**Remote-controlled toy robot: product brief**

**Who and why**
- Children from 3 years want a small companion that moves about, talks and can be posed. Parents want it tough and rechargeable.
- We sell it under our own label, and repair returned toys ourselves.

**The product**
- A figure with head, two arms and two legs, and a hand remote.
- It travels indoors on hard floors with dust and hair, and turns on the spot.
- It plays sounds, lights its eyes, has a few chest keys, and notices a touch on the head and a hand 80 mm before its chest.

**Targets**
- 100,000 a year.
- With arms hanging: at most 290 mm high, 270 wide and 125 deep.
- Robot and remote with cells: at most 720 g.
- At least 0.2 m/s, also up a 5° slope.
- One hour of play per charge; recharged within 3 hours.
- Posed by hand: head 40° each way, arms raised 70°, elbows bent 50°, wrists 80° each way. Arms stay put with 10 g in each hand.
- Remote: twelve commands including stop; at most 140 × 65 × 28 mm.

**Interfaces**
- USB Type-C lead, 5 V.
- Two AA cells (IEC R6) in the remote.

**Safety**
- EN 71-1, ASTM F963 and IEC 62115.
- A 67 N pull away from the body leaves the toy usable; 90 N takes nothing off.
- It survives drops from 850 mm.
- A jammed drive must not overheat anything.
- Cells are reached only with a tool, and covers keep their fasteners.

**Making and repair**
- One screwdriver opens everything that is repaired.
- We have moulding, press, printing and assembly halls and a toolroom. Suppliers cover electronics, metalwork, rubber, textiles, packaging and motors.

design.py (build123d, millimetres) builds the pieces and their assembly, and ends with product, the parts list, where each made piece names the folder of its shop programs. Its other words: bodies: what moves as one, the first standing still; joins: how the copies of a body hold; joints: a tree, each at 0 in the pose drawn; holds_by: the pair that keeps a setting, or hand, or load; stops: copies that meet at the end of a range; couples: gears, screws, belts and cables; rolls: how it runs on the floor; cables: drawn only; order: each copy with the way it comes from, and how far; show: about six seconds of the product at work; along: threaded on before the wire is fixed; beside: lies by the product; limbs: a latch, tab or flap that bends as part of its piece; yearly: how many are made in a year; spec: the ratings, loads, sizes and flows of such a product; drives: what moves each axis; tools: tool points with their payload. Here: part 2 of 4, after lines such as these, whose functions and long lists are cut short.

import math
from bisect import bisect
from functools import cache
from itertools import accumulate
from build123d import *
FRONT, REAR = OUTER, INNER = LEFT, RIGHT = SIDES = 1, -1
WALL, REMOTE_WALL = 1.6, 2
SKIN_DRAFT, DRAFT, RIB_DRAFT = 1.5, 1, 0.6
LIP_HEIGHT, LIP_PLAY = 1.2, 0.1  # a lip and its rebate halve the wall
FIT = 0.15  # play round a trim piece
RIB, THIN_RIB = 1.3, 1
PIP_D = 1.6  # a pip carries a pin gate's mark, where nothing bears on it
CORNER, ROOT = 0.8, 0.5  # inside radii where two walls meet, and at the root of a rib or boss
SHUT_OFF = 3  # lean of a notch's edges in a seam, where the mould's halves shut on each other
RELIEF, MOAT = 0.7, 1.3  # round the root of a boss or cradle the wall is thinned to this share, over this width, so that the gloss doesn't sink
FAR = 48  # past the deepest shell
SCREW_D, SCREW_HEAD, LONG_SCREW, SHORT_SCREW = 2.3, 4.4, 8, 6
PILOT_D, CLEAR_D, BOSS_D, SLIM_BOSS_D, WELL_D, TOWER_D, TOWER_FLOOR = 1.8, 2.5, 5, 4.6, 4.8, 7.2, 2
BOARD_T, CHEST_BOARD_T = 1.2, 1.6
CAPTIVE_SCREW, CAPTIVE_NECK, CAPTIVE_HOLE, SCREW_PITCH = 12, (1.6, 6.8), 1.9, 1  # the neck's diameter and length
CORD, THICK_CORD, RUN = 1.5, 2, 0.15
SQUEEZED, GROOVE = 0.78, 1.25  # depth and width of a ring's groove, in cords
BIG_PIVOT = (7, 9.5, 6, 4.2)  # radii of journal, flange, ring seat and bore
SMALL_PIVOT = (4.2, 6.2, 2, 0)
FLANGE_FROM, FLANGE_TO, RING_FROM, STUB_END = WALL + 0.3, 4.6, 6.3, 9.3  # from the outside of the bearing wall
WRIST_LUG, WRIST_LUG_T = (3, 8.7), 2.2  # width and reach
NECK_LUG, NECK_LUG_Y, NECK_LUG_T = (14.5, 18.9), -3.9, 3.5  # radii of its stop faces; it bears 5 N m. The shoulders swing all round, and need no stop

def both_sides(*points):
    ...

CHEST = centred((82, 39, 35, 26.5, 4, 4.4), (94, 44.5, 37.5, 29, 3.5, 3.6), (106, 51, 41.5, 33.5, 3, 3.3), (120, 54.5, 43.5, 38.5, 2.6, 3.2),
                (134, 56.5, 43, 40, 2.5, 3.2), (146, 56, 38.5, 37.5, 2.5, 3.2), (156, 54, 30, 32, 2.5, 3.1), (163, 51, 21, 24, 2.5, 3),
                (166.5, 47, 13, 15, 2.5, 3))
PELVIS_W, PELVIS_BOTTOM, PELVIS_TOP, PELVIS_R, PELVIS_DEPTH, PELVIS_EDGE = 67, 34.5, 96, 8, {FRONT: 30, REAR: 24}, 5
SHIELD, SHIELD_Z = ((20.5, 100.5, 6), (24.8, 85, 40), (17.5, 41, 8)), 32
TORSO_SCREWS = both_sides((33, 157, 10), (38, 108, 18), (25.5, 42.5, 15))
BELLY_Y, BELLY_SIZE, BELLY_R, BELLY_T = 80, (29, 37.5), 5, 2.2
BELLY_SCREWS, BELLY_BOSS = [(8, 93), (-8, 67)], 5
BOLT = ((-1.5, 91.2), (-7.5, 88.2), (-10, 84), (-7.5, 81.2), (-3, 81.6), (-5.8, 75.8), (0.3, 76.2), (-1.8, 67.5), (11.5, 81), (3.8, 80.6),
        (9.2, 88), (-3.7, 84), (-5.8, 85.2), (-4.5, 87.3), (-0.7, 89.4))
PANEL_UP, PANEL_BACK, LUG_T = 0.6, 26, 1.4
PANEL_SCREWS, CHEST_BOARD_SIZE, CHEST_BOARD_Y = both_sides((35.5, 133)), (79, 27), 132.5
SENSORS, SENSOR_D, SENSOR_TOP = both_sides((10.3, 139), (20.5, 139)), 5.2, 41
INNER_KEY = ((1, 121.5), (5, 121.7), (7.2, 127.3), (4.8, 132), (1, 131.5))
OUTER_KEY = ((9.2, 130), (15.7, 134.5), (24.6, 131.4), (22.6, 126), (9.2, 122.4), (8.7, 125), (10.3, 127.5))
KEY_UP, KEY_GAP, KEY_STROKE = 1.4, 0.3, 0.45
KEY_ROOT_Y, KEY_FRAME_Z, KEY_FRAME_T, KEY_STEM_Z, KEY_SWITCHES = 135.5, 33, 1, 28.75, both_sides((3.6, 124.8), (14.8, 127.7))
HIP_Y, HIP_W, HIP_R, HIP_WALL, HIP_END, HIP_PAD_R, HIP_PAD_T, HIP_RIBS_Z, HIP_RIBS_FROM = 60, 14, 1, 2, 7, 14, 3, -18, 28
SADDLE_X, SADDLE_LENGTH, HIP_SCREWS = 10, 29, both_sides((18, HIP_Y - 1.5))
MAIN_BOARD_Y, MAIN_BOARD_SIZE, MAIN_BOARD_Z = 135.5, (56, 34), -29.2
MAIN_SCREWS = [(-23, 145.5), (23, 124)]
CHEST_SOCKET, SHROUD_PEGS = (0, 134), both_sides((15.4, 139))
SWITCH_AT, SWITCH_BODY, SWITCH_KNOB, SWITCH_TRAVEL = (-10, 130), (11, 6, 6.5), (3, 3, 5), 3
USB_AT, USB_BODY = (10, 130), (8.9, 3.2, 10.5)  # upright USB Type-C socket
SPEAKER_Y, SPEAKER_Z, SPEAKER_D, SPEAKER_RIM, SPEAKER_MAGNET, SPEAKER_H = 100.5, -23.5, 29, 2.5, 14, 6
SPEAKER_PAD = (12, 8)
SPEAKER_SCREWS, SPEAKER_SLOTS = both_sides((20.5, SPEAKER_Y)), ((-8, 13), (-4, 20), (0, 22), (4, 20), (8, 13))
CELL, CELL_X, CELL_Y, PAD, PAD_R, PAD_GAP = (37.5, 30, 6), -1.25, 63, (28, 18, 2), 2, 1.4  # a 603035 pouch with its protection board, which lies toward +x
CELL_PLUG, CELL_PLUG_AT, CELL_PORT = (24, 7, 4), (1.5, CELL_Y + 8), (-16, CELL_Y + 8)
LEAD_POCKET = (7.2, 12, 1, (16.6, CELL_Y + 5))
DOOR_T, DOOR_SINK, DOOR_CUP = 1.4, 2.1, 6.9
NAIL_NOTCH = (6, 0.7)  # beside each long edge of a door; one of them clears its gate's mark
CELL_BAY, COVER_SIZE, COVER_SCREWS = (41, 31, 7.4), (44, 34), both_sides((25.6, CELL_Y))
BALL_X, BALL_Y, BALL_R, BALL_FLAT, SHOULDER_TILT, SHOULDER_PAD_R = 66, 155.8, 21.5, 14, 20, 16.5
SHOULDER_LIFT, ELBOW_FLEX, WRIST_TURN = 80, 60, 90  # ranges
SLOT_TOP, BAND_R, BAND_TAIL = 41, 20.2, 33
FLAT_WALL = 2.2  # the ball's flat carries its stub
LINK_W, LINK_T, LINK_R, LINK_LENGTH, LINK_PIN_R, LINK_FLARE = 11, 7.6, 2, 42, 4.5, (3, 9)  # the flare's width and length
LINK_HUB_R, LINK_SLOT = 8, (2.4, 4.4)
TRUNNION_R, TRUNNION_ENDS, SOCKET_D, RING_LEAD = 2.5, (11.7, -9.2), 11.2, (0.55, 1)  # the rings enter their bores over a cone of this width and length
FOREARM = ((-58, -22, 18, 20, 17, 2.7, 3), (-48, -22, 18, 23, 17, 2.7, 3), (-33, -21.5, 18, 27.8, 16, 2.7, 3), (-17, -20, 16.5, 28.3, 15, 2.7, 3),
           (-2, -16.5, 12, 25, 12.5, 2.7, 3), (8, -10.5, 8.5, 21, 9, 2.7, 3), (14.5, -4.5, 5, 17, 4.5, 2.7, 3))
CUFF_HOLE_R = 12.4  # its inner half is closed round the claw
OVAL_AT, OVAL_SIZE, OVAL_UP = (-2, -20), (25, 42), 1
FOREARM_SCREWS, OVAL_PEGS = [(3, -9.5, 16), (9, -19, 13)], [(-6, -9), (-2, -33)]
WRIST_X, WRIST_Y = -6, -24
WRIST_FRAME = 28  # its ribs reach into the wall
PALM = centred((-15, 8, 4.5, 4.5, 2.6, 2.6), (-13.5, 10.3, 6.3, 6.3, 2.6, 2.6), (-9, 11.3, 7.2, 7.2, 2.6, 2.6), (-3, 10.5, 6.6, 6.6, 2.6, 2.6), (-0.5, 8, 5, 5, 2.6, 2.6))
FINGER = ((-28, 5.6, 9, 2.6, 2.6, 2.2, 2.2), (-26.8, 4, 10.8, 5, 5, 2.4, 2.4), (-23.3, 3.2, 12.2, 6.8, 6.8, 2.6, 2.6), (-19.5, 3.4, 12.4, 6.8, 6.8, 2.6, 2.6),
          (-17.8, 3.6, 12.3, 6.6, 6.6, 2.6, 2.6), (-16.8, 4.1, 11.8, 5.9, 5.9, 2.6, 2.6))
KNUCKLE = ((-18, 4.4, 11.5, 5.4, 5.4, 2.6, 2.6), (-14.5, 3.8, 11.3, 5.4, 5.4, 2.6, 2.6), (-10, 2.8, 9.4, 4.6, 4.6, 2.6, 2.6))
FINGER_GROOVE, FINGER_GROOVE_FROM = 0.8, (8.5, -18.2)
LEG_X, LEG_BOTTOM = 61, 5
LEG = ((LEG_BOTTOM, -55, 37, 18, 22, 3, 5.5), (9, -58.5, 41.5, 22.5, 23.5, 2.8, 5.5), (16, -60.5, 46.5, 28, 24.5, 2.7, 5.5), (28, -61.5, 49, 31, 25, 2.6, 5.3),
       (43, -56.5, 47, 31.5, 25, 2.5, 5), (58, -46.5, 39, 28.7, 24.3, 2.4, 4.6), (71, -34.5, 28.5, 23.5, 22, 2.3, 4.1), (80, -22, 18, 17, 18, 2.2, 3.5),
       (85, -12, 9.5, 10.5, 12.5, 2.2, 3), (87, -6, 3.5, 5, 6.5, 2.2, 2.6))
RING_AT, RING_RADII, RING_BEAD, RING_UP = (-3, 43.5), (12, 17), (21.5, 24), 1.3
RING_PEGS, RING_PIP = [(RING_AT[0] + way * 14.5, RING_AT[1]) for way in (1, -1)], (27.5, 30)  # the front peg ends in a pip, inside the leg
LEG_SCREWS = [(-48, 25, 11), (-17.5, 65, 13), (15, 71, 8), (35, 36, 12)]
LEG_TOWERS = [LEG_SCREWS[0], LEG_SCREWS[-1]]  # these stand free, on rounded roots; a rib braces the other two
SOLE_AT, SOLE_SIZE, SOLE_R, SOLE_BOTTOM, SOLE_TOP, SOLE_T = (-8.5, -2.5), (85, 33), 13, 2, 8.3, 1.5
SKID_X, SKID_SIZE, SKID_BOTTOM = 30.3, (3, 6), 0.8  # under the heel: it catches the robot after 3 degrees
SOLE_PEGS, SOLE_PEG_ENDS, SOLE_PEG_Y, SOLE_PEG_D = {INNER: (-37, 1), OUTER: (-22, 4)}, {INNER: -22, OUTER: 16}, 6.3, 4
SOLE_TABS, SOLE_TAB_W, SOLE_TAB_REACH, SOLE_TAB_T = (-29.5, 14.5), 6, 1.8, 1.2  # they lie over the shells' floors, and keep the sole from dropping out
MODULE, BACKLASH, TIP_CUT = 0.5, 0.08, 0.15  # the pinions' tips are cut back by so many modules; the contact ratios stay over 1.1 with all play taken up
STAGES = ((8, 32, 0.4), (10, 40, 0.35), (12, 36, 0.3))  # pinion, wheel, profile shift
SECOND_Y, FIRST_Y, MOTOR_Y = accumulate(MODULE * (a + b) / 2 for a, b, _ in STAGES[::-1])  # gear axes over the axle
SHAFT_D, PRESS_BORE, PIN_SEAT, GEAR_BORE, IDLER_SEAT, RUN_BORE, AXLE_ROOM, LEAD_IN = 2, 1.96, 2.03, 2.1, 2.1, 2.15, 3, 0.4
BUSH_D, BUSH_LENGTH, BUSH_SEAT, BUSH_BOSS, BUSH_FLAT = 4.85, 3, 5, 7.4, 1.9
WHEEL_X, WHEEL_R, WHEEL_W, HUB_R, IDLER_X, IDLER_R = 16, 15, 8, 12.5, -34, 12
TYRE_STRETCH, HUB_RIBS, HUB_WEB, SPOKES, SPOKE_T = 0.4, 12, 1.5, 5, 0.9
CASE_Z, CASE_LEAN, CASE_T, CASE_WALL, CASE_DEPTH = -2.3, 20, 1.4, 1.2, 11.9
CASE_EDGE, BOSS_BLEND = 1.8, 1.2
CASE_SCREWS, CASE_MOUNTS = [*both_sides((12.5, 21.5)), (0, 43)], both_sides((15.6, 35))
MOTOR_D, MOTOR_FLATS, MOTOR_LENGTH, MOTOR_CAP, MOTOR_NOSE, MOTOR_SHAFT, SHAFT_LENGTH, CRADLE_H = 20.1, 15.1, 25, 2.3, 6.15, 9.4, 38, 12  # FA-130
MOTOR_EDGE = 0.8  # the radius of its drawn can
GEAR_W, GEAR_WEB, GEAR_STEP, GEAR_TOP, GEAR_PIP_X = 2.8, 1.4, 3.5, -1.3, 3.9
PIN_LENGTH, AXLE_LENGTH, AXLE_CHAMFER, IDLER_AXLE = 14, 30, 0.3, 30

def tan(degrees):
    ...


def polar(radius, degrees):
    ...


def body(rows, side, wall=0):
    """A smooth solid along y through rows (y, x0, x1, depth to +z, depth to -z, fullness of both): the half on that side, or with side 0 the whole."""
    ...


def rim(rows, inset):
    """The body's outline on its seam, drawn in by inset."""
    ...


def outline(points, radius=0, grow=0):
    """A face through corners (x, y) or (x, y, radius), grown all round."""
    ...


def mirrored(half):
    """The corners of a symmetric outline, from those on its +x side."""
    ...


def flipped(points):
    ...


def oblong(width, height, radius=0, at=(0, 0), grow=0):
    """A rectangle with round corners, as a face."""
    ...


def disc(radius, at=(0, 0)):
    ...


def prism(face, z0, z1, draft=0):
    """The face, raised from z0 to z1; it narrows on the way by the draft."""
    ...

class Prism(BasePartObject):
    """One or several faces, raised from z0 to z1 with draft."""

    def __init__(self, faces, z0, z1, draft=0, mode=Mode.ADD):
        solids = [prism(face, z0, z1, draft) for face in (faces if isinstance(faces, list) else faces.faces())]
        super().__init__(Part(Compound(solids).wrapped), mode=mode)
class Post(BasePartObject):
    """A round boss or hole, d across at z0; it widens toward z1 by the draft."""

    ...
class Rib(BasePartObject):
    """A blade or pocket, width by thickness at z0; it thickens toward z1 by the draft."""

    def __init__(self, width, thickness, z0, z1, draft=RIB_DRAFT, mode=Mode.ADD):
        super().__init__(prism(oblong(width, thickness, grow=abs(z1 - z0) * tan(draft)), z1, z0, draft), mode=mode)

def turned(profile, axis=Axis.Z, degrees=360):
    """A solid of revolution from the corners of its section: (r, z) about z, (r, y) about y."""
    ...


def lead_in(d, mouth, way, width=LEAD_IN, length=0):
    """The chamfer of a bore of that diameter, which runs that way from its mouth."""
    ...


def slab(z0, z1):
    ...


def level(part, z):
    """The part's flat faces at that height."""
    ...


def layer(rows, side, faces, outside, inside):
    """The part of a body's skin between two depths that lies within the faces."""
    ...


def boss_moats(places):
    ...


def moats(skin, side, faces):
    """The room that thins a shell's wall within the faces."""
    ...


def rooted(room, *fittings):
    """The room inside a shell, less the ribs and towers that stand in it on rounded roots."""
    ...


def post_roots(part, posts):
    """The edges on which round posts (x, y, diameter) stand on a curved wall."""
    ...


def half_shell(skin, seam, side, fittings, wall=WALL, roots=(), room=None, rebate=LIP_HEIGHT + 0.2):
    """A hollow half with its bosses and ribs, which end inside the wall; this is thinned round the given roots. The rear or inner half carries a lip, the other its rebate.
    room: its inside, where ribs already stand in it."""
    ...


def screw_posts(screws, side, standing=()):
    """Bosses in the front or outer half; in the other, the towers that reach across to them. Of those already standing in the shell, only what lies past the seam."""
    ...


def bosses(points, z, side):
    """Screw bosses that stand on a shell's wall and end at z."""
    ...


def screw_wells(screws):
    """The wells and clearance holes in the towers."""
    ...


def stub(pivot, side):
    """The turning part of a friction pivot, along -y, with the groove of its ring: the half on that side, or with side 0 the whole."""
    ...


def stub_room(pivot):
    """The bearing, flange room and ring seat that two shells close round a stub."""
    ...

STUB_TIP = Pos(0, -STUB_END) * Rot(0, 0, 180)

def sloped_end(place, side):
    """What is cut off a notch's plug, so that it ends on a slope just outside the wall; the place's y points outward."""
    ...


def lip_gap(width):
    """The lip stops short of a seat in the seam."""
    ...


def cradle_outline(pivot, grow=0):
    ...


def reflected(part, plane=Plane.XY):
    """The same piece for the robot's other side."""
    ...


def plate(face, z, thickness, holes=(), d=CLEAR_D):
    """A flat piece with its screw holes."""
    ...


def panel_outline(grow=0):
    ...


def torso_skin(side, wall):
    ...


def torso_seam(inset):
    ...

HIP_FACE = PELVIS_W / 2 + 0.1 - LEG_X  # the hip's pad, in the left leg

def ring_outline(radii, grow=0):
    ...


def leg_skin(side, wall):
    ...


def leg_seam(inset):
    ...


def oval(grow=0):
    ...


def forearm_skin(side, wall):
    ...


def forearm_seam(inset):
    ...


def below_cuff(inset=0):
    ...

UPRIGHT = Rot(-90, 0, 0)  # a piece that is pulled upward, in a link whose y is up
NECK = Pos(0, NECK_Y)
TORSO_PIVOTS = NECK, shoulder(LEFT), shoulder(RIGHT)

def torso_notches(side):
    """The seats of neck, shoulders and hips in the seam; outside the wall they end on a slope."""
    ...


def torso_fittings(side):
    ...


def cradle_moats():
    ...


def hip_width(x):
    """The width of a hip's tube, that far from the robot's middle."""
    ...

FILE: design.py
HIP_SEAT = hip_width(HIP_SCREWS[0][0]) / 2 - HIP_WALL  # where the tube's front wall lies on its boss


def hip_saddles():
    """They stand on the cell bay, and carry the inner ends of the hips' tubes."""
    width, top, (x, y) = hip_width(SADDLE_X + HIP_WALL / 2), HIP_W / 2, HIP_SCREWS[0]
    with BuildPart() as saddles:
        with Locations(*both_sides((SADDLE_X, CELL_Y))):
            Rib(HIP_WALL, SADDLE_LENGTH, top, BAY_FLOOR + 0.5)
        with Locations(*both_sides((SADDLE_X, HIP_Y))):
            Rib(2 * HIP_WALL, width, -width / 2, top, mode=Mode.SUBTRACT)
            Rib(2 * HIP_WALL, width, top - 1.5, top, draft=30, mode=Mode.SUBTRACT)
        with Locations(*both_sides(((SADDLE_X + x) / 2, y))):
            Rib(x - SADDLE_X, RIB, -top - 0.1, BAY_FLOOR + 0.5)  # it ties the boss to the saddle
        with Locations(*HIP_SCREWS):
            Post(BOSS_D, HIP_SEAT - LEAD_IN, BAY_FLOOR + 0.5)
            Post(BOSS_D - 2 * LEAD_IN, HIP_SEAT, HIP_SEAT - LEAD_IN, draft=45)
            Post(PILOT_D, HIP_SEAT, HIP_SEAT - LONG_SCREW, -RIB_DRAFT, mode=Mode.SUBTRACT)
    return saddles.part


def hip_boss_cores():
    """The hips' bosses are cored from the cell bay, up to a floor that keeps their screws from the cell."""
    with BuildPart() as cores:
        with Locations(*HIP_SCREWS):
            Post(CLEAR_D, HIP_SEAT - LONG_SCREW - WALL, BAY_FLOOR - 0.1)
    return cores.part


def bolt_outline(grow=0):
    return outline(BOLT, 0.5, grow)


BELLY_SEAT = SHIELD_Z - BELLY_BOSS


def belly_sockets():
    with BuildPart() as sockets:
        with Locations(*BELLY_SCREWS):
            Post(BOSS_D + 0.2, BELLY_SEAT, SHIELD_Z + 0.1)
            Post(CLEAR_D, BELLY_SEAT - LUG_T, BELLY_SEAT, draft=0)
    return sockets.part


def make_torso_front():
    with BuildPart() as fittings:
        add(torso_fittings(FRONT))
        add(bosses(PANEL_SCREWS, PANEL_BACK + LUG_T, FRONT))
        with Locations(*BELLY_SCREWS):
            Post(TOWER_D + 0.6, BELLY_SEAT - LUG_T, FAR)
    with BuildPart() as shell:
        add(half_shell(torso_skin, torso_seam, FRONT, fittings.part, roots=cradle_moats() + boss_moats(TORSO_SCREWS + PANEL_SCREWS)))
        add(torso_notches(FRONT), mode=Mode.SUBTRACT)
        Prism(panel_outline(FIT + 0.05), PANEL_BACK, FAR, mode=Mode.SUBTRACT)
        Prism(bolt_outline(), SHIELD_Z, SHIELD_Z + BELLY_T)  # it stands in the belly plate's opening
        add(belly_sockets(), mode=Mode.SUBTRACT)
    return shell.part


def door_outline(size, screws, at, grow=0):
    with BuildSketch() as edge:
        add(oblong(*size, 2, at, grow))
        add([oblong(11, DOOR_CUP + 0.3, 3.4, (x - math.copysign(1.9, x), y), grow) for x, y in screws])
    return edge.sketch


def bay_walls(outside, size, bay, at, screws):
    """The box of a battery bay, the ledge of its door and the door's bosses, on a wall whose outside is at that z."""
    floor = outside + DOOR_T + bay[2]
    with BuildPart() as walls:
        Prism(door_outline(size, screws, at, RIB + FIT), outside + 0.5, outside + 2 * DOOR_T)
        Prism(oblong(*bay[:2], 1, at, RIB + bay[2] * tan(RIB_DRAFT)), outside + 0.6, floor + BOARD_T, RIB_DRAFT)
        with Locations(*screws):
            Post(DOOR_CUP + 2 * RIB + 0.3, outside + DOOR_SINK + 2 * DOOR_T, outside + 0.7)
            Post(BOSS_D, outside + DOOR_SINK + CAPTIVE_SCREW + 2, outside + 0.7)
    return walls.part


def bay_room(outside, size, bay, at, screws):
    with BuildPart() as room:
        Prism([door_outline(size, screws, at, FIT).face(), oblong(NAIL_NOTCH[0], size[1] + 2 * NAIL_NOTCH[1], ROOT, at)], outside - 1, outside + DOOR_T)
        Prism(oblong(*bay[:2], 1, at, bay[2] * tan(RIB_DRAFT)), outside + DOOR_T, outside + DOOR_T + bay[2], RIB_DRAFT)
        with Locations(*screws):
            Post(DOOR_CUP + 0.25, outside + DOOR_SINK + DOOR_T, outside)
            Post(CLEAR_D, outside + DOOR_SINK + CAPTIVE_NECK[1], outside + DOOR_T)  # the undone thread lies here
            Post(PILOT_D, outside + DOOR_SINK + CAPTIVE_NECK[1], outside + DOOR_SINK + CAPTIVE_SCREW + 0.8, -RIB_DRAFT)
    return room.part


def door(size, screws):
    """A battery door; the heads of its captive screws lie sunk in cups."""
    with BuildPart() as lid:
        Prism(door_outline(size, screws, (0, 0)), 0, DOOR_T)
        with Locations(*screws):
            Post(DOOR_CUP - 0.1, DOOR_SINK + DOOR_T, DOOR_T)
            Post(WELL_D - 0.1, DOOR_SINK, 0, mode=Mode.SUBTRACT)
            Post(CAPTIVE_HOLE, 0, DOOR_SINK + DOOR_T, draft=0, mode=Mode.SUBTRACT)
    return lid.part


CELL_DOOR = (-PELVIS_DEPTH[REAR], COVER_SIZE, CELL_BAY, (0, CELL_Y), COVER_SCREWS)
CELL_Z = -PELVIS_DEPTH[REAR] + DOOR_T + PAD_GAP
BAY_FLOOR, CLAMP_Z = CELL_Z + CELL[2], SPEAKER_Z + SPEAKER_H + PAD_GAP


def plug_well(grow):
    """The cell's plug and its leads lie in the bay's floor, so the cell is changed through its cover."""
    length, width, depth = (size + 0.4 for size in CELL_PLUG)
    with BuildPart() as well:
        faces = [oblong(length, width, 0.2, CELL_PLUG_AT, grow + 0.05), oblong(CELL_BAY[0] - 3.5, 3.4, 1, (0, CELL_PLUG_AT[1]), grow), oblong(*LEAD_POCKET, grow)]
        Prism(faces, BAY_FLOOR + (0.3 if grow else -0.1), BAY_FLOOR + depth + grow, RIB_DRAFT)
    return well.part


def cell_port():
    return prism(oblong(6, 8, 1, CELL_PORT), BAY_FLOOR - 0.2, BAY_FLOOR + 8, -SHUT_OFF)


def make_torso_rear():
    with BuildPart() as fittings:
        add(torso_fittings(REAR))
        add(bosses(MAIN_SCREWS + flipped(MAIN_SCREWS), MAIN_BOARD_Z, REAR))
        add(bosses(SPEAKER_SCREWS, CLAMP_Z, REAR))
        with Locations((0, SPEAKER_Y)):
            Post(SPEAKER_D + 2.8, SPEAKER_Z + 2, -FAR)
            Post(SPEAKER_D + 0.3, SPEAKER_Z, SPEAKER_Z + 3, mode=Mode.SUBTRACT)
            Post(SPEAKER_D - 2, -FAR, SPEAKER_Z, mode=Mode.SUBTRACT)
        # the neck's lug stops on the ends of two ribs, either way
        with Locations(NECK), Locations(*both_sides((NECK_LUG[0] + RIB / 2, NECK_LUG_Y + 0.5), (NECK_LUG[1] - RIB / 2, NECK_LUG_Y + 0.5))):
            Rib(RIB, NECK_LUG_T + 1, -0.06, -FAR)
    with BuildPart() as shell:
        add(half_shell(torso_skin, torso_seam, REAR, fittings.part, roots=cradle_moats()))
        add([bay_walls(*CELL_DOOR), plug_well(RIB)])
        add(hip_saddles())
        add([torso_notches(REAR), screw_wells(TORSO_SCREWS), bay_room(*CELL_DOOR), plug_well(0), hip_boss_cores()], mode=Mode.SUBTRACT)
        with Locations(*TORSO_PIVOTS):
            add(lip_gap(2 * BIG_PIVOT[0] + 2), mode=Mode.SUBTRACT)
        with Locations((CELL_X + CELL[0] / 2 + 2.1, CELL_Y)), GridLocations(0, CELL[1] - 4, 1, 2):
            Rib(3, RIB, CELL_Z + 0.5, BAY_FLOOR + 0.3)  # they keep the cell off its leads
        add(cell_port(), mode=Mode.SUBTRACT)
        Prism([oblong(length, 1.6, 0.7, (0, SPEAKER_Y + y)) for y, length in SPEAKER_SLOTS], -FAR, SPEAKER_Z, mode=Mode.SUBTRACT)
        Prism([oblong(SWITCH_KNOB[0] + SWITCH_TRAVEL, SWITCH_KNOB[1], 0.2, SWITCH_AT, 0.5), oblong(*USB_BODY[:2], 1.3, USB_AT, 0.3)], -FAR, MAIN_BOARD_Z, mode=Mode.SUBTRACT)
    return shell.part


def make_belly_plate():
    with BuildPart() as belly:
        Prism(oblong(*BELLY_SIZE, BELLY_R, (0, BELLY_Y)), SHIELD_Z, SHIELD_Z + BELLY_T, 2 * DRAFT)
        fillet(belly.faces().sort_by(Axis.Z)[-1].edges(), 1.2)
        Prism(bolt_outline(0.1), SHIELD_Z, FAR, mode=Mode.SUBTRACT)
        with Locations(*BELLY_SCREWS):
            Post(BOSS_D - 0.1, BELLY_SEAT, SHIELD_Z)
            Post(PILOT_D, BELLY_SEAT, SHIELD_Z + 0.5, -RIB_DRAFT, mode=Mode.SUBTRACT)
    return belly.part


def key_outlines(grow=0):
    return [outline(way(key), 1.2, grow) for key in (INNER_KEY, OUTER_KEY) for way in (list, flipped)]


def panel_box(inset):
    with BuildPart() as box:
        Prism(panel_outline(FIT - inset), PANEL_BACK - inset, FAR, RIB_DRAFT)
        add(body(CHEST, FRONT, 1.4 * inset - PANEL_UP), mode=Mode.INTERSECT)
    return box.part


SENSOR_Z = KEY_FRAME_Z + KEY_FRAME_T


def sensor_bores():
    with BuildPart() as bores:
        with Locations(*SENSORS):
            Post(SENSOR_D + 0.15, SENSOR_Z + 1, FAR)
    return bores.part


def make_chest_panel():
    with BuildPart() as room:
        add(panel_box(RIB))
        fillet(room.faces().filter_by(GeomType.BSPLINE).edges(), CORNER)
        with Locations(*SENSORS):
            Post(SENSOR_D + 2.6, SENSOR_Z + 1, FAR, mode=Mode.SUBTRACT)
    with BuildPart() as panel:
        add(panel_box(0))
        for x, y in PANEL_SCREWS:
            add(plate(oblong(12, 6.5, 3, (x - math.copysign(2.8, x), y)), PANEL_BACK, LUG_T, [(x, y)]))
        add(room.part, mode=Mode.SUBTRACT)
        with Locations((0, -KEY_GAP / 2)):  # the keys tilt downward
            Prism(key_outlines(KEY_GAP), KEY_FRAME_Z, FAR, mode=Mode.SUBTRACT)
        add(sensor_bores(), mode=Mode.SUBTRACT)
    return panel.part


def make_sensor_window():
    r, top = SENSOR_D / 2, SENSOR_TOP - SENSOR_Z
    with BuildPart() as window:
        add(turned([(0, top), (r - 0.5, top), (r - 0.07, top - 0.4), (r, 1), (r + 0.6, 1), (r + 0.6, 0), (r - 1.05, 0), (r - 1.13, top - 1.1), (0, top - 1.1)]))
    return window.part


def key_caps(inset):
    with BuildPart() as caps:
        Prism(key_outlines(-inset), KEY_FRAME_Z - inset, FAR - 1, RIB_DRAFT)
        add(body(CHEST, FRONT, 1.5 * inset - KEY_UP), mode=Mode.INTERSECT)
    return caps.part


def make_chest_keys():
    """Four keys, the inner ones on one spring arm each and the outer ones on two, from one strip."""
    y = SENSORS[0][1]
    with BuildPart() as keys:
        add(key_caps(0))
        add(plate(oblong(52, 6.2, 1, (0, y)), KEY_FRAME_Z, KEY_FRAME_T, SENSORS, 3.8))
        Prism([oblong(1.8, 7, at=(x, y - 5.5)) for x, in both_sides((3,), (11.3,), (22,))], KEY_FRAME_Z, KEY_FRAME_Z + KEY_FRAME_T)
        add(key_caps(1), mode=Mode.SUBTRACT)
        with Locations(*KEY_SWITCHES):
            Rib(3.6, 1.2, KEY_STEM_Z + 1.5, KEY_FRAME_Z + 10.6)  # the stem, whose nose presses the switch
            Rib(1.6, 1.1, KEY_STEM_Z, KEY_STEM_Z + 1.5)
    return keys.part


def make_sensor_shroud():
    """Four black tubes keep each emitter's light from its receiver"""
    with BuildPart() as shroud:
        Prism(oblong(2 * SENSORS[1][0], 2.4, at=(0, SENSORS[0][1])), PANEL_BACK, PANEL_BACK + 1.4)
        with Locations(*SENSORS):
            Post(6.6, KEY_FRAME_Z, PANEL_BACK)
            Post(4.6, KEY_FRAME_Z, PANEL_BACK, mode=Mode.SUBTRACT)
        with Locations(*SHROUD_PEGS):
            Post(1.5, PANEL_BACK - CHEST_BOARD_T, PANEL_BACK, draft=0)
    return shroud.part


def make_chest_board():
    with BuildPart() as board:
        add(plate(oblong(*CHEST_BOARD_SIZE, 4), 0, CHEST_BOARD_T, [(x, y - CHEST_BOARD_Y) for x, y in PANEL_SCREWS]))
        Prism([disc(0.8, (x, y - CHEST_BOARD_Y)) for x, y in SHROUD_PEGS], 0, CHEST_BOARD_T, mode=Mode.SUBTRACT)
    return board.part


def make_main_board():
    return plate(oblong(*MAIN_BOARD_SIZE, 3), 0, BOARD_T, [(x, y - MAIN_BOARD_Y) for x, y in MAIN_SCREWS])


def make_speaker_clamp():
    return plate(oblong(2 * SPEAKER_SCREWS[0][0] + 7, 8, 3.5), 0, LUG_T, [(x, 0) for x, _ in SPEAKER_SCREWS])


def make_speaker_pad():
    """Foam between clamp and magnet, so that the speaker can't buzz"""
    return plate(oblong(*SPEAKER_PAD, PAD_R), 0, PAD[2])


def make_cell_cover():
    return door(COVER_SIZE, [(x, 0) for x, _ in COVER_SCREWS])


def make_cell_pad():
    """Foam, squeezed to the room that is left for the cell to swell"""
    return plate(oblong(*PAD[:2], PAD_R), 0, PAD[2])


# ---------------------------------------------------------------- arms

BALL_STUB = Rot(0, 0, -90) * Pos(0, -BALL_FLAT - 0.3)
LINK_HALF = LINK_T / 2
LIFT_RING_Z, THICK_GROOVE = -1.45, GROOVE * THICK_CORD
BALL_SCREW = [(0, 0, LINK_HALF + 0.1)]
SOCKET_Z = LINK_W / 2 + 0.2
ELBOW_RING_FROM = SOCKET_Z + RING_LEAD[1]


def ball_skin(side, wall):
    radius = BALL_R - wall
    with BuildPart() as half:
        with BuildSketch():
            with BuildLine():
                Line((radius, 0), (-radius, 0))
                ThreePointArc((-radius, 0), (0, radius), (radius, 0))
            make_face()
        revolve(axis=Axis.X, revolution_arc=180 * side)
        with Locations(Pos(wall * FLAT_WALL / WALL - BALL_FLAT, 0) * Rot(0, side * DRAFT, 0)):
            Box(20, 60, 60, align=(Align.MAX, Align.CENTER, Align.CENTER), mode=Mode.SUBTRACT)
    return half.part


def ball_notches(side):
    """The slot whose lower end stops the upper arm, and the bore of the stub."""
    slot = outline([(-LINK_W / 2, -8), (-LINK_W / 2, -26), (26, -26), polar(34, SLOT_TOP), polar(12, SLOT_TOP)], grow=(LINK_HALF - 0.2) * tan(SHUT_OFF))
    with BuildPart() as notches:
        for way in (FRONT, REAR):
            Prism(slot, 0, way * (LINK_HALF + 0.2), SHUT_OFF)
        add(turned([(0, 3), (BIG_PIVOT[3], 3), (BIG_PIVOT[3], -STUB_END - 1), (0, -STUB_END - 1)], Axis.Y).moved(BALL_STUB))
        add(sloped_end(BALL_STUB * STUB_TIP, side), mode=Mode.SUBTRACT)
    return notches.part


def ball_well():
    with BuildPart() as well:
        add(screw_wells(BALL_SCREW))
        Post(2 * LINK_PIN_R - 2, LIFT_RING_Z - THICK_GROOVE / 2 - WALL, -FAR)
    return well.part

@cache
def ball_half(side):
    crown, meet = BALL_R - 1.25, BALL_SCREW[0][2]
    lip = lambda inset, grow: [oblong(FLAT_WALL - inset + grow, 5.5 + grow, at=((FLAT_WALL + inset + grow) / 2 - BALL_FLAT, y)) for y in (11, -11)]
    with BuildPart() as track:
        add(ball_skin(side, BALL_R - BAND_R - 0.2))
        Prism(oblong(60, 60, at=(30 + FLAT_WALL + 0.1 - BALL_FLAT, 0)), 0, side * (LINK_HALF + 0.2), mode=Mode.INTERSECT)
    with BuildPart() as half:
        add(ball_skin(side, 0))
        add(ball_skin(side, WALL), mode=Mode.SUBTRACT)
        add(track.part, mode=Mode.SUBTRACT)  # of the upper arm's band
        add(stub(BIG_PIVOT, side).moved(BALL_STUB))
        add(ball_notches(side), mode=Mode.SUBTRACT)
        if side == FRONT:
            Prism(lip(FLAT_WALL / 2, 0.3), 0, LIP_HEIGHT + 0.2, mode=Mode.SUBTRACT)
            add(moats(ball_skin, FRONT, boss_moats(BALL_SCREW)), mode=Mode.SUBTRACT)
            Post(SLIM_BOSS_D, meet, BALL_R - WALL / 2)
            Post(PILOT_D, meet, BALL_R - RELIEF * WALL, -RIB_DRAFT, mode=Mode.SUBTRACT)
        else:
            Prism(lip(FLAT_WALL / 2 + LIP_PLAY, -0.02), 0, LIP_HEIGHT)
            # the screw's tower is the pivot of the upper arm
            Post(2 * LINK_PIN_R + 1.8, LIFT_RING_Z - THICK_GROOVE / 2, -crown)
            Post(2 * LINK_PIN_R - 0.1, meet, LIFT_RING_Z - THICK_GROOVE)
            add(ball_well(), mode=Mode.SUBTRACT)
    return half.part


def make_left_ball_front():
    return ball_half(FRONT)


def make_left_ball_rear():
    return ball_half(REAR)


def make_right_ball_front():
    return reflected(ball_half(FRONT), Plane.YZ)


def make_right_ball_rear():
    return reflected(ball_half(REAR), Plane.YZ)


# The band's end meets the ball's flat at full lift
BAND_FROM, BAND_TO = -90 - BAND_TAIL, math.degrees(math.acos((FLAT_WALL - BALL_FLAT) / BAND_R)) - SHOULDER_LIFT


def link_pockets():
    """The upper arm is cored out from behind."""
    wedge = outline([(LINK_W / 2 - 1, 0), (LINK_W / 2 - 1, -40), (40, -40), (40, 0), polar(40, BAND_TO - 7)])
    (width, depth), edge = LINK_SLOT, LINK_W / 2
    slot = oblong(width, LINK_LENGTH - LINK_HUB_R, 1, (0, -(LINK_LENGTH + LINK_HUB_R) / 2), 0.1)
    in_tail = outline([(1.5 - edge, -LINK_HUB_R), (1.5 - edge, 2.2 - BAND_R), polar(BAND_R - 1.8, BAND_FROM + 5)], 0.7)
    in_barrel = oblong(LINK_W - 2.5, 3.4, 1, (RING_LEAD[1] / 2, -LINK_LENGTH))
    with BuildPart() as pockets:
        Prism((disc(BAND_R - 2.4) - disc(LINK_HUB_R + 0.3)) & wedge, -LINK_HALF - 1, LINK_HALF - 2.2, DRAFT)
        Prism([slot, in_tail, in_barrel], -LINK_HALF - 1, depth - LINK_HALF, DRAFT)
    return pockets.part


def band_sector():
    with BuildPart() as sector:
        for side in (FRONT, REAR):
            Prism(outline([(0, 0), *(polar(40, BAND_FROM + k * (BAND_TO - BAND_FROM) / 3) for k in range(4))]), 0, side * LINK_T, RIB_DRAFT)
    return sector.part


@cache
def make_left_upper_arm():
    edge, (outer, inner) = math.sqrt(BAND_R ** 2 - LINK_HALF ** 2), TRUNNION_ENDS
    root, seat = BAND_R - 3, 2 * (LINK_PIN_R + SQUEEZED * THICK_CORD)
    with BuildPart() as link:
        with BuildSketch(Plane.XZ.rotated((0, 0, 180))):
            with BuildLine():
                Polyline((edge, LINK_HALF), (LINK_PIN_R, LINK_HALF), (LINK_PIN_R, -LINK_HALF), (edge, -LINK_HALF))
                ThreePointArc((edge, -LINK_HALF), (BAND_R, 0), (edge, LINK_HALF))
            make_face()
        revolve(axis=Axis.Z)
        add(band_sector(), mode=Mode.INTERSECT)
        add(turned([(0, LINK_HALF), (LINK_HUB_R, LINK_HALF), (LINK_HUB_R + 0.1, 0), (LINK_HUB_R, -LINK_HALF), (0, -LINK_HALF)]))
        # the link flares outward into the band
        for y, flare in ((root, LINK_FLARE[0]), (root + LINK_FLARE[1], 0), (LINK_LENGTH, 0)):
            with BuildSketch(Plane.XZ.offset(y)):
                with Locations((flare / 2, 0)):
                    RectangleRounded(LINK_W + flare, LINK_T, LINK_R)
        loft(ruled=True)
        with Locations(Pos(0, -LINK_LENGTH) * Rot(0, 90, 0)):
            add(turned([(0, outer), (TRUNNION_R - 0.4, outer), (TRUNNION_R, outer - 0.4), (TRUNNION_R, ELBOW_RING_FROM), (LINK_HALF - 0.2, ELBOW_RING_FROM - 0.05), (LINK_HALF - 0.2, LINK_W / 2),
                        (LINK_HALF + 0.2, LINK_W / 2 - 0.1), (LINK_HALF + 0.2, 0.1 - LINK_W / 2), (TRUNNION_R, -LINK_W / 2 - 0.05), (TRUNNION_R, inner + 0.4), (TRUNNION_R - 0.4, inner), (0, inner)]))
        with BuildSketch(Plane.XZ.offset(BAND_R)):
            with Locations((0, LINK_HALF + 1.7)):
                Circle(2.2)  # the flute
        extrude(amount=LINK_LENGTH - BAND_R - LINK_HALF / 2, mode=Mode.SUBTRACT)
        add(link_pockets(), mode=Mode.SUBTRACT)
        for side in (FRONT, REAR):
            Post(2 * LINK_PIN_R + 0.2, 0, side * LINK_T, mode=Mode.SUBTRACT)
        Post(seat, LIFT_RING_Z + THICK_GROOVE / 2, -LINK_T, mode=Mode.SUBTRACT)
        add(lead_in(seat, -LINK_HALF, FRONT, *RING_LEAD), mode=Mode.SUBTRACT)
    return link.part


def make_right_upper_arm():
    return reflected(make_left_upper_arm(), Plane.YZ)


WRIST = Pos(WRIST_X, WRIST_Y) * Rot(0, 0, 180)


def forearm_notches():
    """The opening whose ends stop the elbow, and the wrist's seat."""
    stop, play = Vector(*polar(LINK_HALF, 180 + ELBOW_FLEX)), (LINK_W / 2 - LINK_R + 0.2) * tan(SHUT_OFF)
    with BuildPart() as notches:
        for side in (OUTER, INNER):
            Prism(outline([(LINK_HALF, 0), (LINK_HALF, 22), (-24, 22), tuple(stop + Vector(*polar(28, 90 + ELBOW_FLEX)))[:2], tuple(stop)[:2]], grow=play), 0, side * SOCKET_Z, SHUT_OFF)
        add(stub_room(SMALL_PIVOT).moved(WRIST))
    return notches.part


def cuff_wall():
    hole = turned([(0, -5), (CUFF_HOLE_R, -5), (CUFF_HOLE_R, FAR), (0, FAR)], Axis.Y).moved(WRIST)
    with BuildPart() as end:
        add(body(FOREARM, INNER, WALL / 4))
        add(below_cuff(WALL), mode=Mode.INTERSECT)
        add([slab(-0.1, 5), hole], mode=Mode.SUBTRACT)
    return end.part


def wrist_frame(side):
    """The wrist's bulkhead and ring cradle, and the stop that joins them over the flange"""
    grow = WRIST_FRAME * tan(RIB_DRAFT)
    with BuildSketch() as plan:
        add([oblong(16, 1.4, at=(0, -0.85), grow=grow), cradle_outline(SMALL_PIVOT, grow), oblong(RIB - 0.15, 6, at=(-(WRIST_LUG[0] + RIB) / 2 - 0.03, -4), grow=grow)])
        fillet(plan.vertices(), ROOT + 0.1)
    with BuildPart() as frame:
        Prism(plan.sketch, side * WRIST_FRAME, side * 0.2, RIB_DRAFT)
        with Locations((0, -4.07)):
            Rib(20, 5, side * SMALL_PIVOT[1], 0, mode=Mode.SUBTRACT)
    return frame.part


@cache
def forearm_half(side):
    socket_d, post_d = (SOCKET_D, SLIM_BOSS_D) if side == OUTER else (8, TOWER_D)
    with BuildPart() as fittings:
        add(screw_posts(FOREARM_SCREWS, side))
        # sockets for the elbow's trunnions; the outer one is a tube that squeezes the ring, with four ribs for the trunnion
        Post(socket_d, side * SOCKET_Z, side * FAR)
        if side == OUTER:
            seat = 2 * (TRUNNION_R + SQUEEZED * THICK_CORD)
            Post(seat, ELBOW_RING_FROM + THICK_GROOVE / 2, 0, mode=Mode.SUBTRACT)
            Post(seat, ELBOW_RING_FROM + THICK_GROOVE / 2, FAR, -RIB_DRAFT, mode=Mode.SUBTRACT)
            add(lead_in(seat, SOCKET_Z, OUTER, *RING_LEAD), mode=Mode.SUBTRACT)
            with PolarLocations(0, 2, angular_range=180):
                Rib(seat + 0.5, THIN_RIB, ELBOW_RING_FROM + THICK_GROOVE, FAR)
        Post(2 * TRUNNION_R - 0.55, side * FAR, 0, mode=Mode.SUBTRACT)
        add(wrist_frame(side).moved(WRIST))
    roots = [*boss_moats(FOREARM_SCREWS), disc(SOCKET_D / 2 + MOAT), oblong(16, 8, 1, (0, -4), MOAT).moved(WRIST)] * (side == OUTER)
    with BuildPart() as shell:
        add(half_shell(forearm_skin, forearm_seam, side, fittings.part, roots=roots))
        if side == INNER:
            add(cuff_wall())
        add([below_cuff(), forearm_notches()], mode=Mode.SUBTRACT)
        fillet(post_roots(shell, [(0, 0, socket_d), *((x, y, post_d) for x, y, _ in FOREARM_SCREWS)]), ROOT)
        if side == INNER:
            add(screw_wells(FOREARM_SCREWS), mode=Mode.SUBTRACT)
        else:
            moat = shell.faces().filter_by(GeomType.BSPLINE).sort_by_distance((WRIST_X - 3, WRIST_Y + 4, 20))[0]
            fillet(moat.inner_wires()[0].edges(), ROOT)
    return shell.part


def make_left_forearm_outer():
    with BuildPart() as shell:
        add(forearm_half(OUTER))
        add(layer(FOREARM, OUTER, [oval()], -OVAL_UP, WALL / 4))
        fillet(shell.edges(Select.NEW).sort_by(SortBy.LENGTH)[-1], ROOT)
    return shell.part


def make_left_forearm_inner():
    return forearm_half(INNER)


def make_right_forearm_outer():
    with BuildPart() as shell:
        add(forearm_half(OUTER))
        Prism([disc(1.3, at) for at in OVAL_PEGS], 15, FAR, mode=Mode.SUBTRACT)
    return reflected(shell.part)


def make_right_forearm_inner():
    return reflected(forearm_half(INNER))


def pegs(rows, points, depth):
    """Pegs behind a trim piece, which end that deep in the shell's wall."""
    return layer(rows, OUTER, [disc(1.2, at) for at in points], -0.7, depth)


def make_oval_trim():
    with BuildPart() as trim:
        add(layer(FOREARM, OUTER, [oval()], -OVAL_UP - 0.3, -0.05))
        add(layer(FOREARM, OUTER, [oval(-3)], -OVAL_UP - 0.8, -0.7))
        add(pegs(FOREARM, OVAL_PEGS, WALL))
    return reflected(trim.part)


def claw_pockets(grow=0):
    """Palm, fingers and stem are cored out from behind"""
    faces = [oblong(16, 7, 2.5, (0, -7.5), grow), *(oblong(3, 11, 1.4, (x, -19.3), grow) for x, in both_sides((7.9,)))]
    with BuildPart() as pockets:
        Prism(faces, -9, 3.2 + grow, DRAFT)
        Prism(oblong(3.8, 8.2, 1, (0, -0.9), grow), -9, 1.6 + grow, DRAFT)
    return pockets.part


def finger_grooves():
    """A groove parts each fingertip in two."""
    x, y = FINGER_GROOVE_FROM
    groove = prism((oblong(40, 40, at=(x + 20, y - 20)) - rim(FINGER, FINGER_GROOVE)).face(), -FINGER_GROOVE / 2, FINGER_GROOVE / 2)
    return groove, groove.mirror(Plane.YZ)


def make_claw():
    with BuildPart() as claw:
        add([body(FINGER, FRONT), body(KNUCKLE, FRONT)])
        mirror(about=Plane.YZ)
        add(body(PALM, FRONT))
        split(bisect_by=Plane.XY)
        mirror(about=Plane.XY)
        add(stub(SMALL_PIVOT, 0).moved(Rot(0, 0, 180)))
        with Locations((0, (FLANGE_FROM + FLANGE_TO) / 2)):
            Rib(WRIST_LUG[0], WRIST_LUG_T, WRIST_LUG[1], SMALL_PIVOT[0] + 1)  # the wrist's stop lug
        add([claw_pockets(), *finger_grooves()], mode=Mode.SUBTRACT)
    return claw.part


# ---------------------------------------------------------------- legs

CASE = Pos(WHEEL_X, WHEEL_R, CASE_Z) * Rot(0, 0, CASE_LEAN)  # the gear case in the left leg
COVER_Z = -CASE_DEPTH - CASE_T
HIP_TIP, HIP_HOLE = HIP_END - LEG_X, Pos(0, HIP_SCREWS[0][1], HIP_SCREWS[0][0] - LEG_X) * Rot(0, 90, 0)  # in the left leg


def in_leg(points):
    return [tuple((CASE * Pos(*at)).position)[:2] for at in points]


def sole_outline(grow=0):
    return oblong(*SOLE_SIZE, SOLE_R, (SOLE_AT[0], -SOLE_AT[1]), grow)


def sole_seat(side):
    """The window for the sole. In the inner shell, where its ends run straight for 6 mm, they lean."""
    half, depth = SOLE_SIZE[0] / 2, SOLE_SIZE[1] / 2 - SOLE_AT[1]
    leaning = outline(mirrored([(half + (depth + 12 - SOLE_R) * tan(SHUT_OFF), -12, 0), (half - SOLE_R * tan(SHUT_OFF), depth, SOLE_R)]), grow=FIT)
    with BuildPart() as seat:
        add(prism(sole_outline(FIT) if side == OUTER else leaning.moved(Pos(SOLE_AT[0], 0)), 0, SOLE_TOP + 0.3).moved(UPRIGHT))
        with Locations(Pos(0, LEG_BOTTOM - 1.5) * Rot(-side * SHUT_OFF, 0, 0)):
            Box(200, 10, 100, align=(Align.CENTER, Align.MAX, Align.CENTER), mode=Mode.SUBTRACT)
    return seat.part


def sole_opening(side):
    with BuildPart() as opening:
        add(sole_seat(side))
        with Locations(*[(x, SOLE_PEG_Y) for x in SOLE_PEGS[side]]):
            Post(SOLE_PEG_D + 0.05, SOLE_PEG_ENDS[side] + (0.2 if side == OUTER else -4), 0)
    return opening.part


def hip_bore():
    """For the motor's leads."""
    width = HIP_W - 2 * HIP_WALL
    return prism(oblong(width, width, ROOT, (0, HIP_Y), 2 * HIP_PAD_T * tan(RIB_DRAFT)), HIP_FACE + 2 * HIP_PAD_T, HIP_TIP - 0.5, RIB_DRAFT)


def hip_holes():
    """The boss of the rear torso shell passes through the tube's back wall, and the screw through its front wall."""
    r, step = BOSS_D / 2 + 0.2, 0.5 - HIP_SEAT
    return turned([(0, -HIP_W / 2 - 0.5), (CLEAR_D / 2, -HIP_W / 2 - 0.5), (CLEAR_D / 2, step), (r, step), (r, 2 * FAR), (0, 2 * FAR)]).moved(HIP_HOLE)


def bush_seat(mouth, way, floor):
    """The seat of an axle bush, with its lead-in, and the axle's room behind it."""
    r, shoulder_z = BUSH_SEAT / 2, mouth + way * BUSH_LENGTH
    room = r - 0.45
    return turned([(0, mouth), (r + 0.3, mouth), (r, mouth + way * 0.3), (r, shoulder_z), (room, shoulder_z), (room - abs(floor - shoulder_z) * tan(RIB_DRAFT), floor), (0, floor)])


def leg_room():
    """Inside the inner shell, a thick pad and four ribs lead the hip's load into the wall"""
    with BuildPart() as ribs:
        with Locations((0, HIP_Y)), GridLocations(0, HIP_W - HIP_WALL, 1, 2):
            Rib(120, RIB, HIP_RIBS_Z, -FAR)
        with Locations((0, HIP_RIBS_FROM + 35)), GridLocations(HIP_W - HIP_WALL, 0, 2, 1):
            Rib(RIB, 70, HIP_RIBS_Z, -FAR)
    with BuildPart() as pockets:
        with Locations((0, HIP_Y)):
            Post(2 * (HIP_PAD_R - WALL) + 0.2, HIP_FACE + HIP_PAD_T, -14, draft=5)
        add(ribs.part, mode=Mode.SUBTRACT)
        fillet(level(pockets, HIP_FACE + HIP_PAD_T).edges(), ROOT)
    with BuildPart() as room:
        add(rooted(body(LEG, INNER, WALL), ribs.part, screw_posts(LEG_TOWERS, INNER)))
        add(pockets.part)
    return room.part


def gearbox_pilots():
    """They run down to the wall, the rear one through a rib of the hip"""
    with BuildPart() as pilots:
        with Locations(*in_leg(CASE_MOUNTS)):
            Post(PILOT_D, CASE_Z + COVER_Z, -FAR, -RIB_DRAFT)
        add(body(LEG, INNER, WALL), mode=Mode.INTERSECT)
    return pilots.part


@cache
def leg_half(side):
    hub_side = WHEEL_W + 0.3 if side == OUTER else -0.3
    with BuildPart() as fittings:
        add(screw_posts(LEG_SCREWS, side, LEG_TOWERS * (side == INNER)))
        # bearings of the axles
        with Locations((IDLER_X, IDLER_R)):
            Post(4.4, hub_side, side * FAR)
            end = 1 + side * (IDLER_AXLE / 2 + 0.2)
            Post(IDLER_SEAT, end, hub_side, mode=Mode.SUBTRACT)
            add(lead_in(IDLER_SEAT + 0.2, hub_side, side), mode=Mode.SUBTRACT)
        with Locations(*[(x, SOLE_PEG_Y) for x in SOLE_PEGS[side]]):
            mouth = SOLE_AT[1] + side * (SOLE_SIZE[1] / 2 + 0.3)
            Post(SOLE_PEG_D + 2.6, mouth, side * FAR)
            add(lead_in(SOLE_PEG_D + 0.1, mouth, side), mode=Mode.SUBTRACT)
        if side == OUTER:
            with Locations((IDLER_X, IDLER_R)):
                Post(1.6, end, FAR, -RIB_DRAFT, mode=Mode.SUBTRACT)
            # the drive axle runs in the gearbox alone; this boss clears it, and stops the wheel sideways
            with Locations((WHEEL_X, WHEEL_R)):
                Post(AXLE_ROOM + 2, hub_side, FAR)
                Post(AXLE_ROOM, hub_side, FAR, -RIB_DRAFT, mode=Mode.SUBTRACT)
                add(lead_in(AXLE_ROOM, hub_side, OUTER), mode=Mode.SUBTRACT)
            # two ribs bear on the motor's end cap, beside its boss and shaft
            with Locations(CASE * Pos(0, MOTOR_Y)), GridLocations(MOTOR_D - 5, 0, 2, 1):
                Rib(THIN_RIB, 7, CASE_T + MOTOR_LENGTH + 0.2, FAR)
        else:
            with Locations(*in_leg(CASE_MOUNTS)):
                Post(BOSS_D, CASE_Z + COVER_Z, -FAR)
    roots = boss_moats([*LEG_SCREWS, (IDLER_X, IDLER_R), (WHEEL_X, WHEEL_R)]) * (side == OUTER)
    with BuildPart() as shell:
        add(half_shell(leg_skin, leg_seam, side, fittings.part, roots=roots, room=leg_room() if side == INNER else None))
        add(sole_opening(side), mode=Mode.SUBTRACT)
        if side == OUTER:
            Prism([disc(1.3, at) for at in RING_PEGS], 22, FAR, mode=Mode.SUBTRACT)
        else:
            Prism(oblong(HIP_W, HIP_W, HIP_R, (0, HIP_Y)), HIP_FACE, HIP_TIP, RIB_DRAFT)  # the hip's tube
            fillet(level(shell, HIP_FACE)[0].inner_wires()[0].edges(), ROOT)
            add([hip_bore(), hip_holes(), screw_wells(LEG_SCREWS), gearbox_pilots()], mode=Mode.SUBTRACT)
    return shell.part


def make_left_leg_outer():
    return leg_half(OUTER)


def make_left_leg_inner():
    return leg_half(INNER)


def make_right_leg_outer():
    return reflected(leg_half(OUTER))


def make_right_leg_inner():
    return reflected(leg_half(INNER))


@cache
def make_left_leg_ring():
    with BuildPart() as ring:
        add(layer(LEG, OUTER, [ring_outline(RING_RADII)], -RING_UP, -0.05))
        add(pegs(LEG, RING_PEGS, WALL))
        with Locations(RING_PEGS[1]):
            Post(PIP_D, *RING_PIP)
    return ring.part


def make_right_leg_ring():
    return reflected(make_left_leg_ring())


def sole_room(inset):
    with BuildPart() as room:
        Prism(sole_outline(-inset), SOLE_TOP + inset, SOLE_BOTTOM + inset, DRAFT)
        fillet(room.faces().sort_by(Axis.Z)[0].edges(), SOLE_T + 0.4 - inset)
    return room.part


def sole_tabs():
    with BuildPart() as tabs:
        Prism([oblong(SOLE_TAB_W, SOLE_SIZE[1] + 2 * SOLE_TAB_REACH, CORNER, (x, -SOLE_AT[1])) for x in SOLE_TABS], SOLE_TOP, SOLE_TOP - SOLE_TAB_T, DRAFT)
        chamfer(level(tabs, SOLE_TOP - SOLE_TAB_T).edges(), LEAD_IN)
    return tabs.part


@cache
def make_left_sole():
    """A tray, drawn with z up and y toward the other leg; the wheels stand 2 mm proud of it."""
    with BuildPart() as sole:
        add(sole_room(0))
        add(sole_tabs())
        for side in (OUTER, INNER):
            with Locations(*[Pos(x, 0, SOLE_PEG_Y) * Rot(90, 0, 0) for x in SOLE_PEGS[side]]):
                Post(SOLE_PEG_D - 0.1, 0, SOLE_PEG_ENDS[side], draft=0)
        Prism(oblong(*SKID_SIZE, 1.2, (SKID_X, -SOLE_AT[1])), SOLE_BOTTOM + 0.1, SKID_BOTTOM, 10)
        add(sole_room(SOLE_T), mode=Mode.SUBTRACT)
        for x, radius in ((WHEEL_X, WHEEL_R), (IDLER_X, IDLER_R)):
            chord = 2 * math.sqrt((radius + 0.8) ** 2 - (radius - SOLE_BOTTOM - SOLE_T) ** 2)
            Prism(oblong(chord, WHEEL_W + 1.6, 1, (x, -WHEEL_W / 2)), 0, SOLE_BOTTOM + SOLE_T + 0.01, mode=Mode.SUBTRACT)
    return sole.part


def make_right_sole():
    return reflected(make_left_sole(), Plane.XZ)


# ---------------------------------------------------------------- drive

def case_outline(grow=0):
    """It wraps the three gear wheels, the motor's cradle and the screw bosses."""
    return outline(mirrored([(10.4, -11.15, 11.3), (16, 21.5, 30), (10.2, MOTOR_Y + 11.6, 11)]), grow=grow)


def motor_outline(grow=0):
    can = (disc(MOTOR_D / 2 + grow, (0, MOTOR_Y)) & oblong(MOTOR_D + 10, MOTOR_FLATS + 2 * grow, at=(0, MOTOR_Y))).face()
    return can.fillet_2d(MOTOR_EDGE + grow, [corner for corner in can.vertices() if abs(corner.Y - MOTOR_Y) > 1])


def gear_plane(stage):
    """The top of the gear wheel of stage 0, 1 or 2."""
    return GEAR_TOP - stage * GEAR_STEP


PIN_Z, AXLE_Z = 0.4 - PIN_LENGTH, -CASE_DEPTH - BUSH_LENGTH
# The axle's bushes in cover and case: each is trapped between its seat's shoulder and the output gear or the hub
BUSHES = (Pos(0, 0, -CASE_DEPTH - BUSH_LENGTH), Pos(0, 0, CASE_T - BUSH_LENGTH))


def case_room():
    """The room of the gears; the three screw bosses blend into its wall."""
    with BuildSketch() as plan:
        add(case_outline(-CASE_WALL - BOSS_BLEND))
        add([disc(SLIM_BOSS_D / 2 + BOSS_BLEND, at) for at in CASE_SCREWS], mode=Mode.SUBTRACT)
        offset(amount=BOSS_BLEND)
    with BuildPart() as room:
        Prism(plan.sketch, -CASE_DEPTH, 0, RIB_DRAFT)
        fillet(level(room, 0).edges(), CORNER)
    return room.part


def make_gear_case():
    pins = (FIRST_Y, gear_plane(0)), (SECOND_Y, gear_plane(1))
    with BuildPart() as case:
        Prism(case_outline(), -CASE_DEPTH, CASE_T, RIB_DRAFT)
        fillet(level(case, CASE_T).edges(), CASE_EDGE)
        add(case_room(), mode=Mode.SUBTRACT)
        for y, end in pins:
            with Locations((0, y)):
                Post(4.2, end + 0.2, 0)
        Post(BUSH_BOSS, gear_plane(1) + 0.4, 0)
        fillet([edge for wire in level(case, 0)[0].inner_wires() for edge in wire.edges()], ROOT)
        Prism(motor_outline(1.45), CASE_T / 4, CASE_T + CRADLE_H, RIB_DRAFT)
        fillet(case.edges(Select.NEW), ROOT)
        Prism(motor_outline(0.2), CASE_T + CRADLE_H, CASE_T, RIB_DRAFT, mode=Mode.SUBTRACT)
        fillet(level(case, CASE_T).sort_by_distance((0, MOTOR_Y, CASE_T))[0].edges(), ROOT)
        with Locations(*CASE_SCREWS):
            Post(PILOT_D, -CASE_DEPTH, 0, -RIB_DRAFT, mode=Mode.SUBTRACT)
        for y, end in pins:
            with Locations((0, y)):
                Post(PIN_SEAT, end, PIN_Z + PIN_LENGTH + 0.1, draft=0, mode=Mode.SUBTRACT)
                add(lead_in(PIN_SEAT, end + 0.2, OUTER, 0.2), mode=Mode.SUBTRACT)
        add(bush_seat(CASE_T, INNER, gear_plane(1)), mode=Mode.SUBTRACT)
        Prism(disc((MOTOR_NOSE + 0.05) / 2, (0, MOTOR_Y)), -0.1, CASE_T, mode=Mode.SUBTRACT)  # centres the motor's nose
    return case.part


def make_gear_cover():
    with BuildPart() as cover:
        with BuildSketch(Plane.XY.offset(COVER_Z)):
            add(case_outline())
            add([oblong(11, 6.6, 3, (x - math.copysign(2.2, x), y)) for x, y in CASE_MOUNTS])
        extrude(amount=CASE_T)
        Prism([disc(CLEAR_D / 2, at) for at in CASE_SCREWS + CASE_MOUNTS], COVER_Z, 0, mode=Mode.SUBTRACT)
        # four lips and the two pins locate it in the case
        for y in (SECOND_Y, MOTOR_Y - 2):
            Prism((case_outline(-1.3) - case_outline(-2.3)) & oblong(40, 9, at=(0, y)), -CASE_DEPTH, 1.2 - CASE_DEPTH)
        for y, stage in ((FIRST_Y, 1), (SECOND_Y, 2)):
            top = gear_plane(stage) - GEAR_W - 0.5
            with Locations((0, y)):
                Post(4.2, top, -CASE_DEPTH - 0.1)
                Post(4.4, PIN_Z - 1.2, COVER_Z + 0.1)
                Post(PIN_SEAT, 0, PIN_Z - 0.15, draft=0, mode=Mode.SUBTRACT)
                add(lead_in(PIN_SEAT, top, INNER, 0.3), mode=Mode.SUBTRACT)
        Post(BUSH_BOSS, AXLE_Z - 1.5, COVER_Z + 0.1)
        add(bush_seat(-CASE_DEPTH, INNER, AXLE_Z - 0.3), mode=Mode.SUBTRACT)
    return cover.part


def gear_outline(teeth, shift, phase):
    """Involute teeth of 20 degrees; with phase 0 a tooth points along y, with 0.5 a gap."""
    pitch, pressure = MODULE * teeth / 2, math.radians(20)
    base, root, tip = pitch * math.cos(pressure), pitch - MODULE * (1.25 - shift), pitch + MODULE * (1 + shift - TIP_CUT * (shift > 0))
    involute = lambda angle: math.tan(angle) - angle
    thickness = MODULE * (math.pi / 2 + 2 * shift * math.tan(pressure)) - BACKLASH / 2
    half = lambda r: math.degrees(thickness / (2 * pitch) + involute(pressure) - involute(math.acos(min(base / r, 1))))
    start = max(base, root)
    radii, edges = [start, (start + tip) / 2, tip], []
    for k in range(teeth):
        middle, following = (90 + (k + phase + step) * 360 / teeth for step in (0, 1))
        rising, falling = ([polar(r, middle + way * half(r)) for r in radii[::-way]] for way in (-1, 1))
        path = [falling[-1], *([polar(root, middle + half(start)), polar(root, following - half(start))] if start > root else []), polar(start, following - half(start))]
        edges += [Edge.make_three_point_arc(*rising), Edge.make_line(rising[-1], falling[0]), Edge.make_three_point_arc(*falling), *(Edge.make_line(a, b) for a, b in zip(path, path[1:]))]
    return Face(Wire(edges))


def gear_web(stage):
    """The recess between a gear's hub and rim."""
    rim_r = MODULE * STAGES[stage][1] / 2 - 2.5
    return turned([(2.2, 0), (2.3, -GEAR_WEB), (rim_r, -GEAR_WEB), (rim_r + 0.1, 0)])


def gear(stage, bore):
    """The wheel of that stage, with the next stage's pinion under it."""
    _, teeth, shift = STAGES[stage]
    with BuildPart() as wheel:
        Prism(gear_outline(teeth, -shift, 0), -GEAR_W, 0)
        if stage < 2:
            Prism(gear_outline(STAGES[stage + 1][0], STAGES[stage + 1][2], 0.5), -GEAR_W - GEAR_STEP - 0.3, -GEAR_W)
        else:
            Post(4.2, 0.2 - CASE_DEPTH - gear_plane(stage), -GEAR_W, draft=0)
        add(gear_web(stage), mode=Mode.SUBTRACT)
        if stage < 2:
            with Locations((GEAR_PIP_X, 0)):
                Post(PIP_D, 0, -GEAR_WEB)
        Post(bore, 1, -10, draft=0, mode=Mode.SUBTRACT)
    return wheel.part


def make_first_gear():
    return gear(0, GEAR_BORE)


def make_second_gear():
    return gear(1, GEAR_BORE)


def make_output_gear():
    return gear(2, PRESS_BORE)


def make_pinion():
    return plate(gear_outline(STAGES[0][0], STAGES[0][2], 0.5), -GEAR_W - 0.5, GEAR_W + 1.2, [(0, 0)], PRESS_BORE)


def make_drive_axle():
    """Knurled under the output gear and the hub."""
    with BuildPart() as axle:
        Cylinder(SHAFT_D / 2, AXLE_LENGTH, align=(Align.CENTER, Align.CENTER, Align.MIN))
        chamfer(axle.edges().filter_by(GeomType.CIRCLE), AXLE_CHAMFER)
    return axle.part


def make_axle_bush():
    """Three ribs centre it, and crush where the seat comes out small. The gate's mark lies on a flat, clear of the seat, whichever way round it is put in."""
    with BuildPart() as bush:
        Post(BUSH_D, 0, BUSH_LENGTH, draft=0)
        Prism(oblong(BUSH_D, 2, at=(0, BUSH_FLAT + 1)), 0, BUSH_LENGTH, mode=Mode.SUBTRACT)
        with PolarLocations(BUSH_SEAT / 2 - 0.4, 3, 30):
            Post(0.8, 0, BUSH_LENGTH, draft=0)
        Post(RUN_BORE, 0, BUSH_LENGTH, draft=0, mode=Mode.SUBTRACT)
    return bush.part


def make_wheel_hub():
    with BuildSketch() as pockets:  # between the spokes
        Circle(HUB_R - 1.4)
        Circle(2.45, mode=Mode.SUBTRACT)
        with PolarLocations(HUB_R / 2, SPOKES):
            Rectangle(HUB_R, SPOKE_T, mode=Mode.SUBTRACT)
        fillet(pockets.vertices(), CORNER)
    with BuildPart() as hub:
        add(turned([(PRESS_BORE / 2 + 0.3, -0.5), (2.3, -0.5), (2.4, 0), (HUB_R + 1, 0), (HUB_R + 1, 1), (HUB_R, 1), (HUB_R - 0.08, WHEEL_W - 0.4), (HUB_R - 0.45, WHEEL_W),
                    (PRESS_BORE / 2, WHEEL_W), (PRESS_BORE / 2, -0.2)]))
        Prism(pockets.sketch, WHEEL_W, HUB_WEB, RIB_DRAFT, mode=Mode.SUBTRACT)
        fillet(level(hub, HUB_WEB).edges(), ROOT)
        with PolarLocations(HUB_R - 0.15, HUB_RIBS, 15):
            Post(0.9, WHEEL_W - 1, 0.9)  # they bite into the tyre
    return hub.part
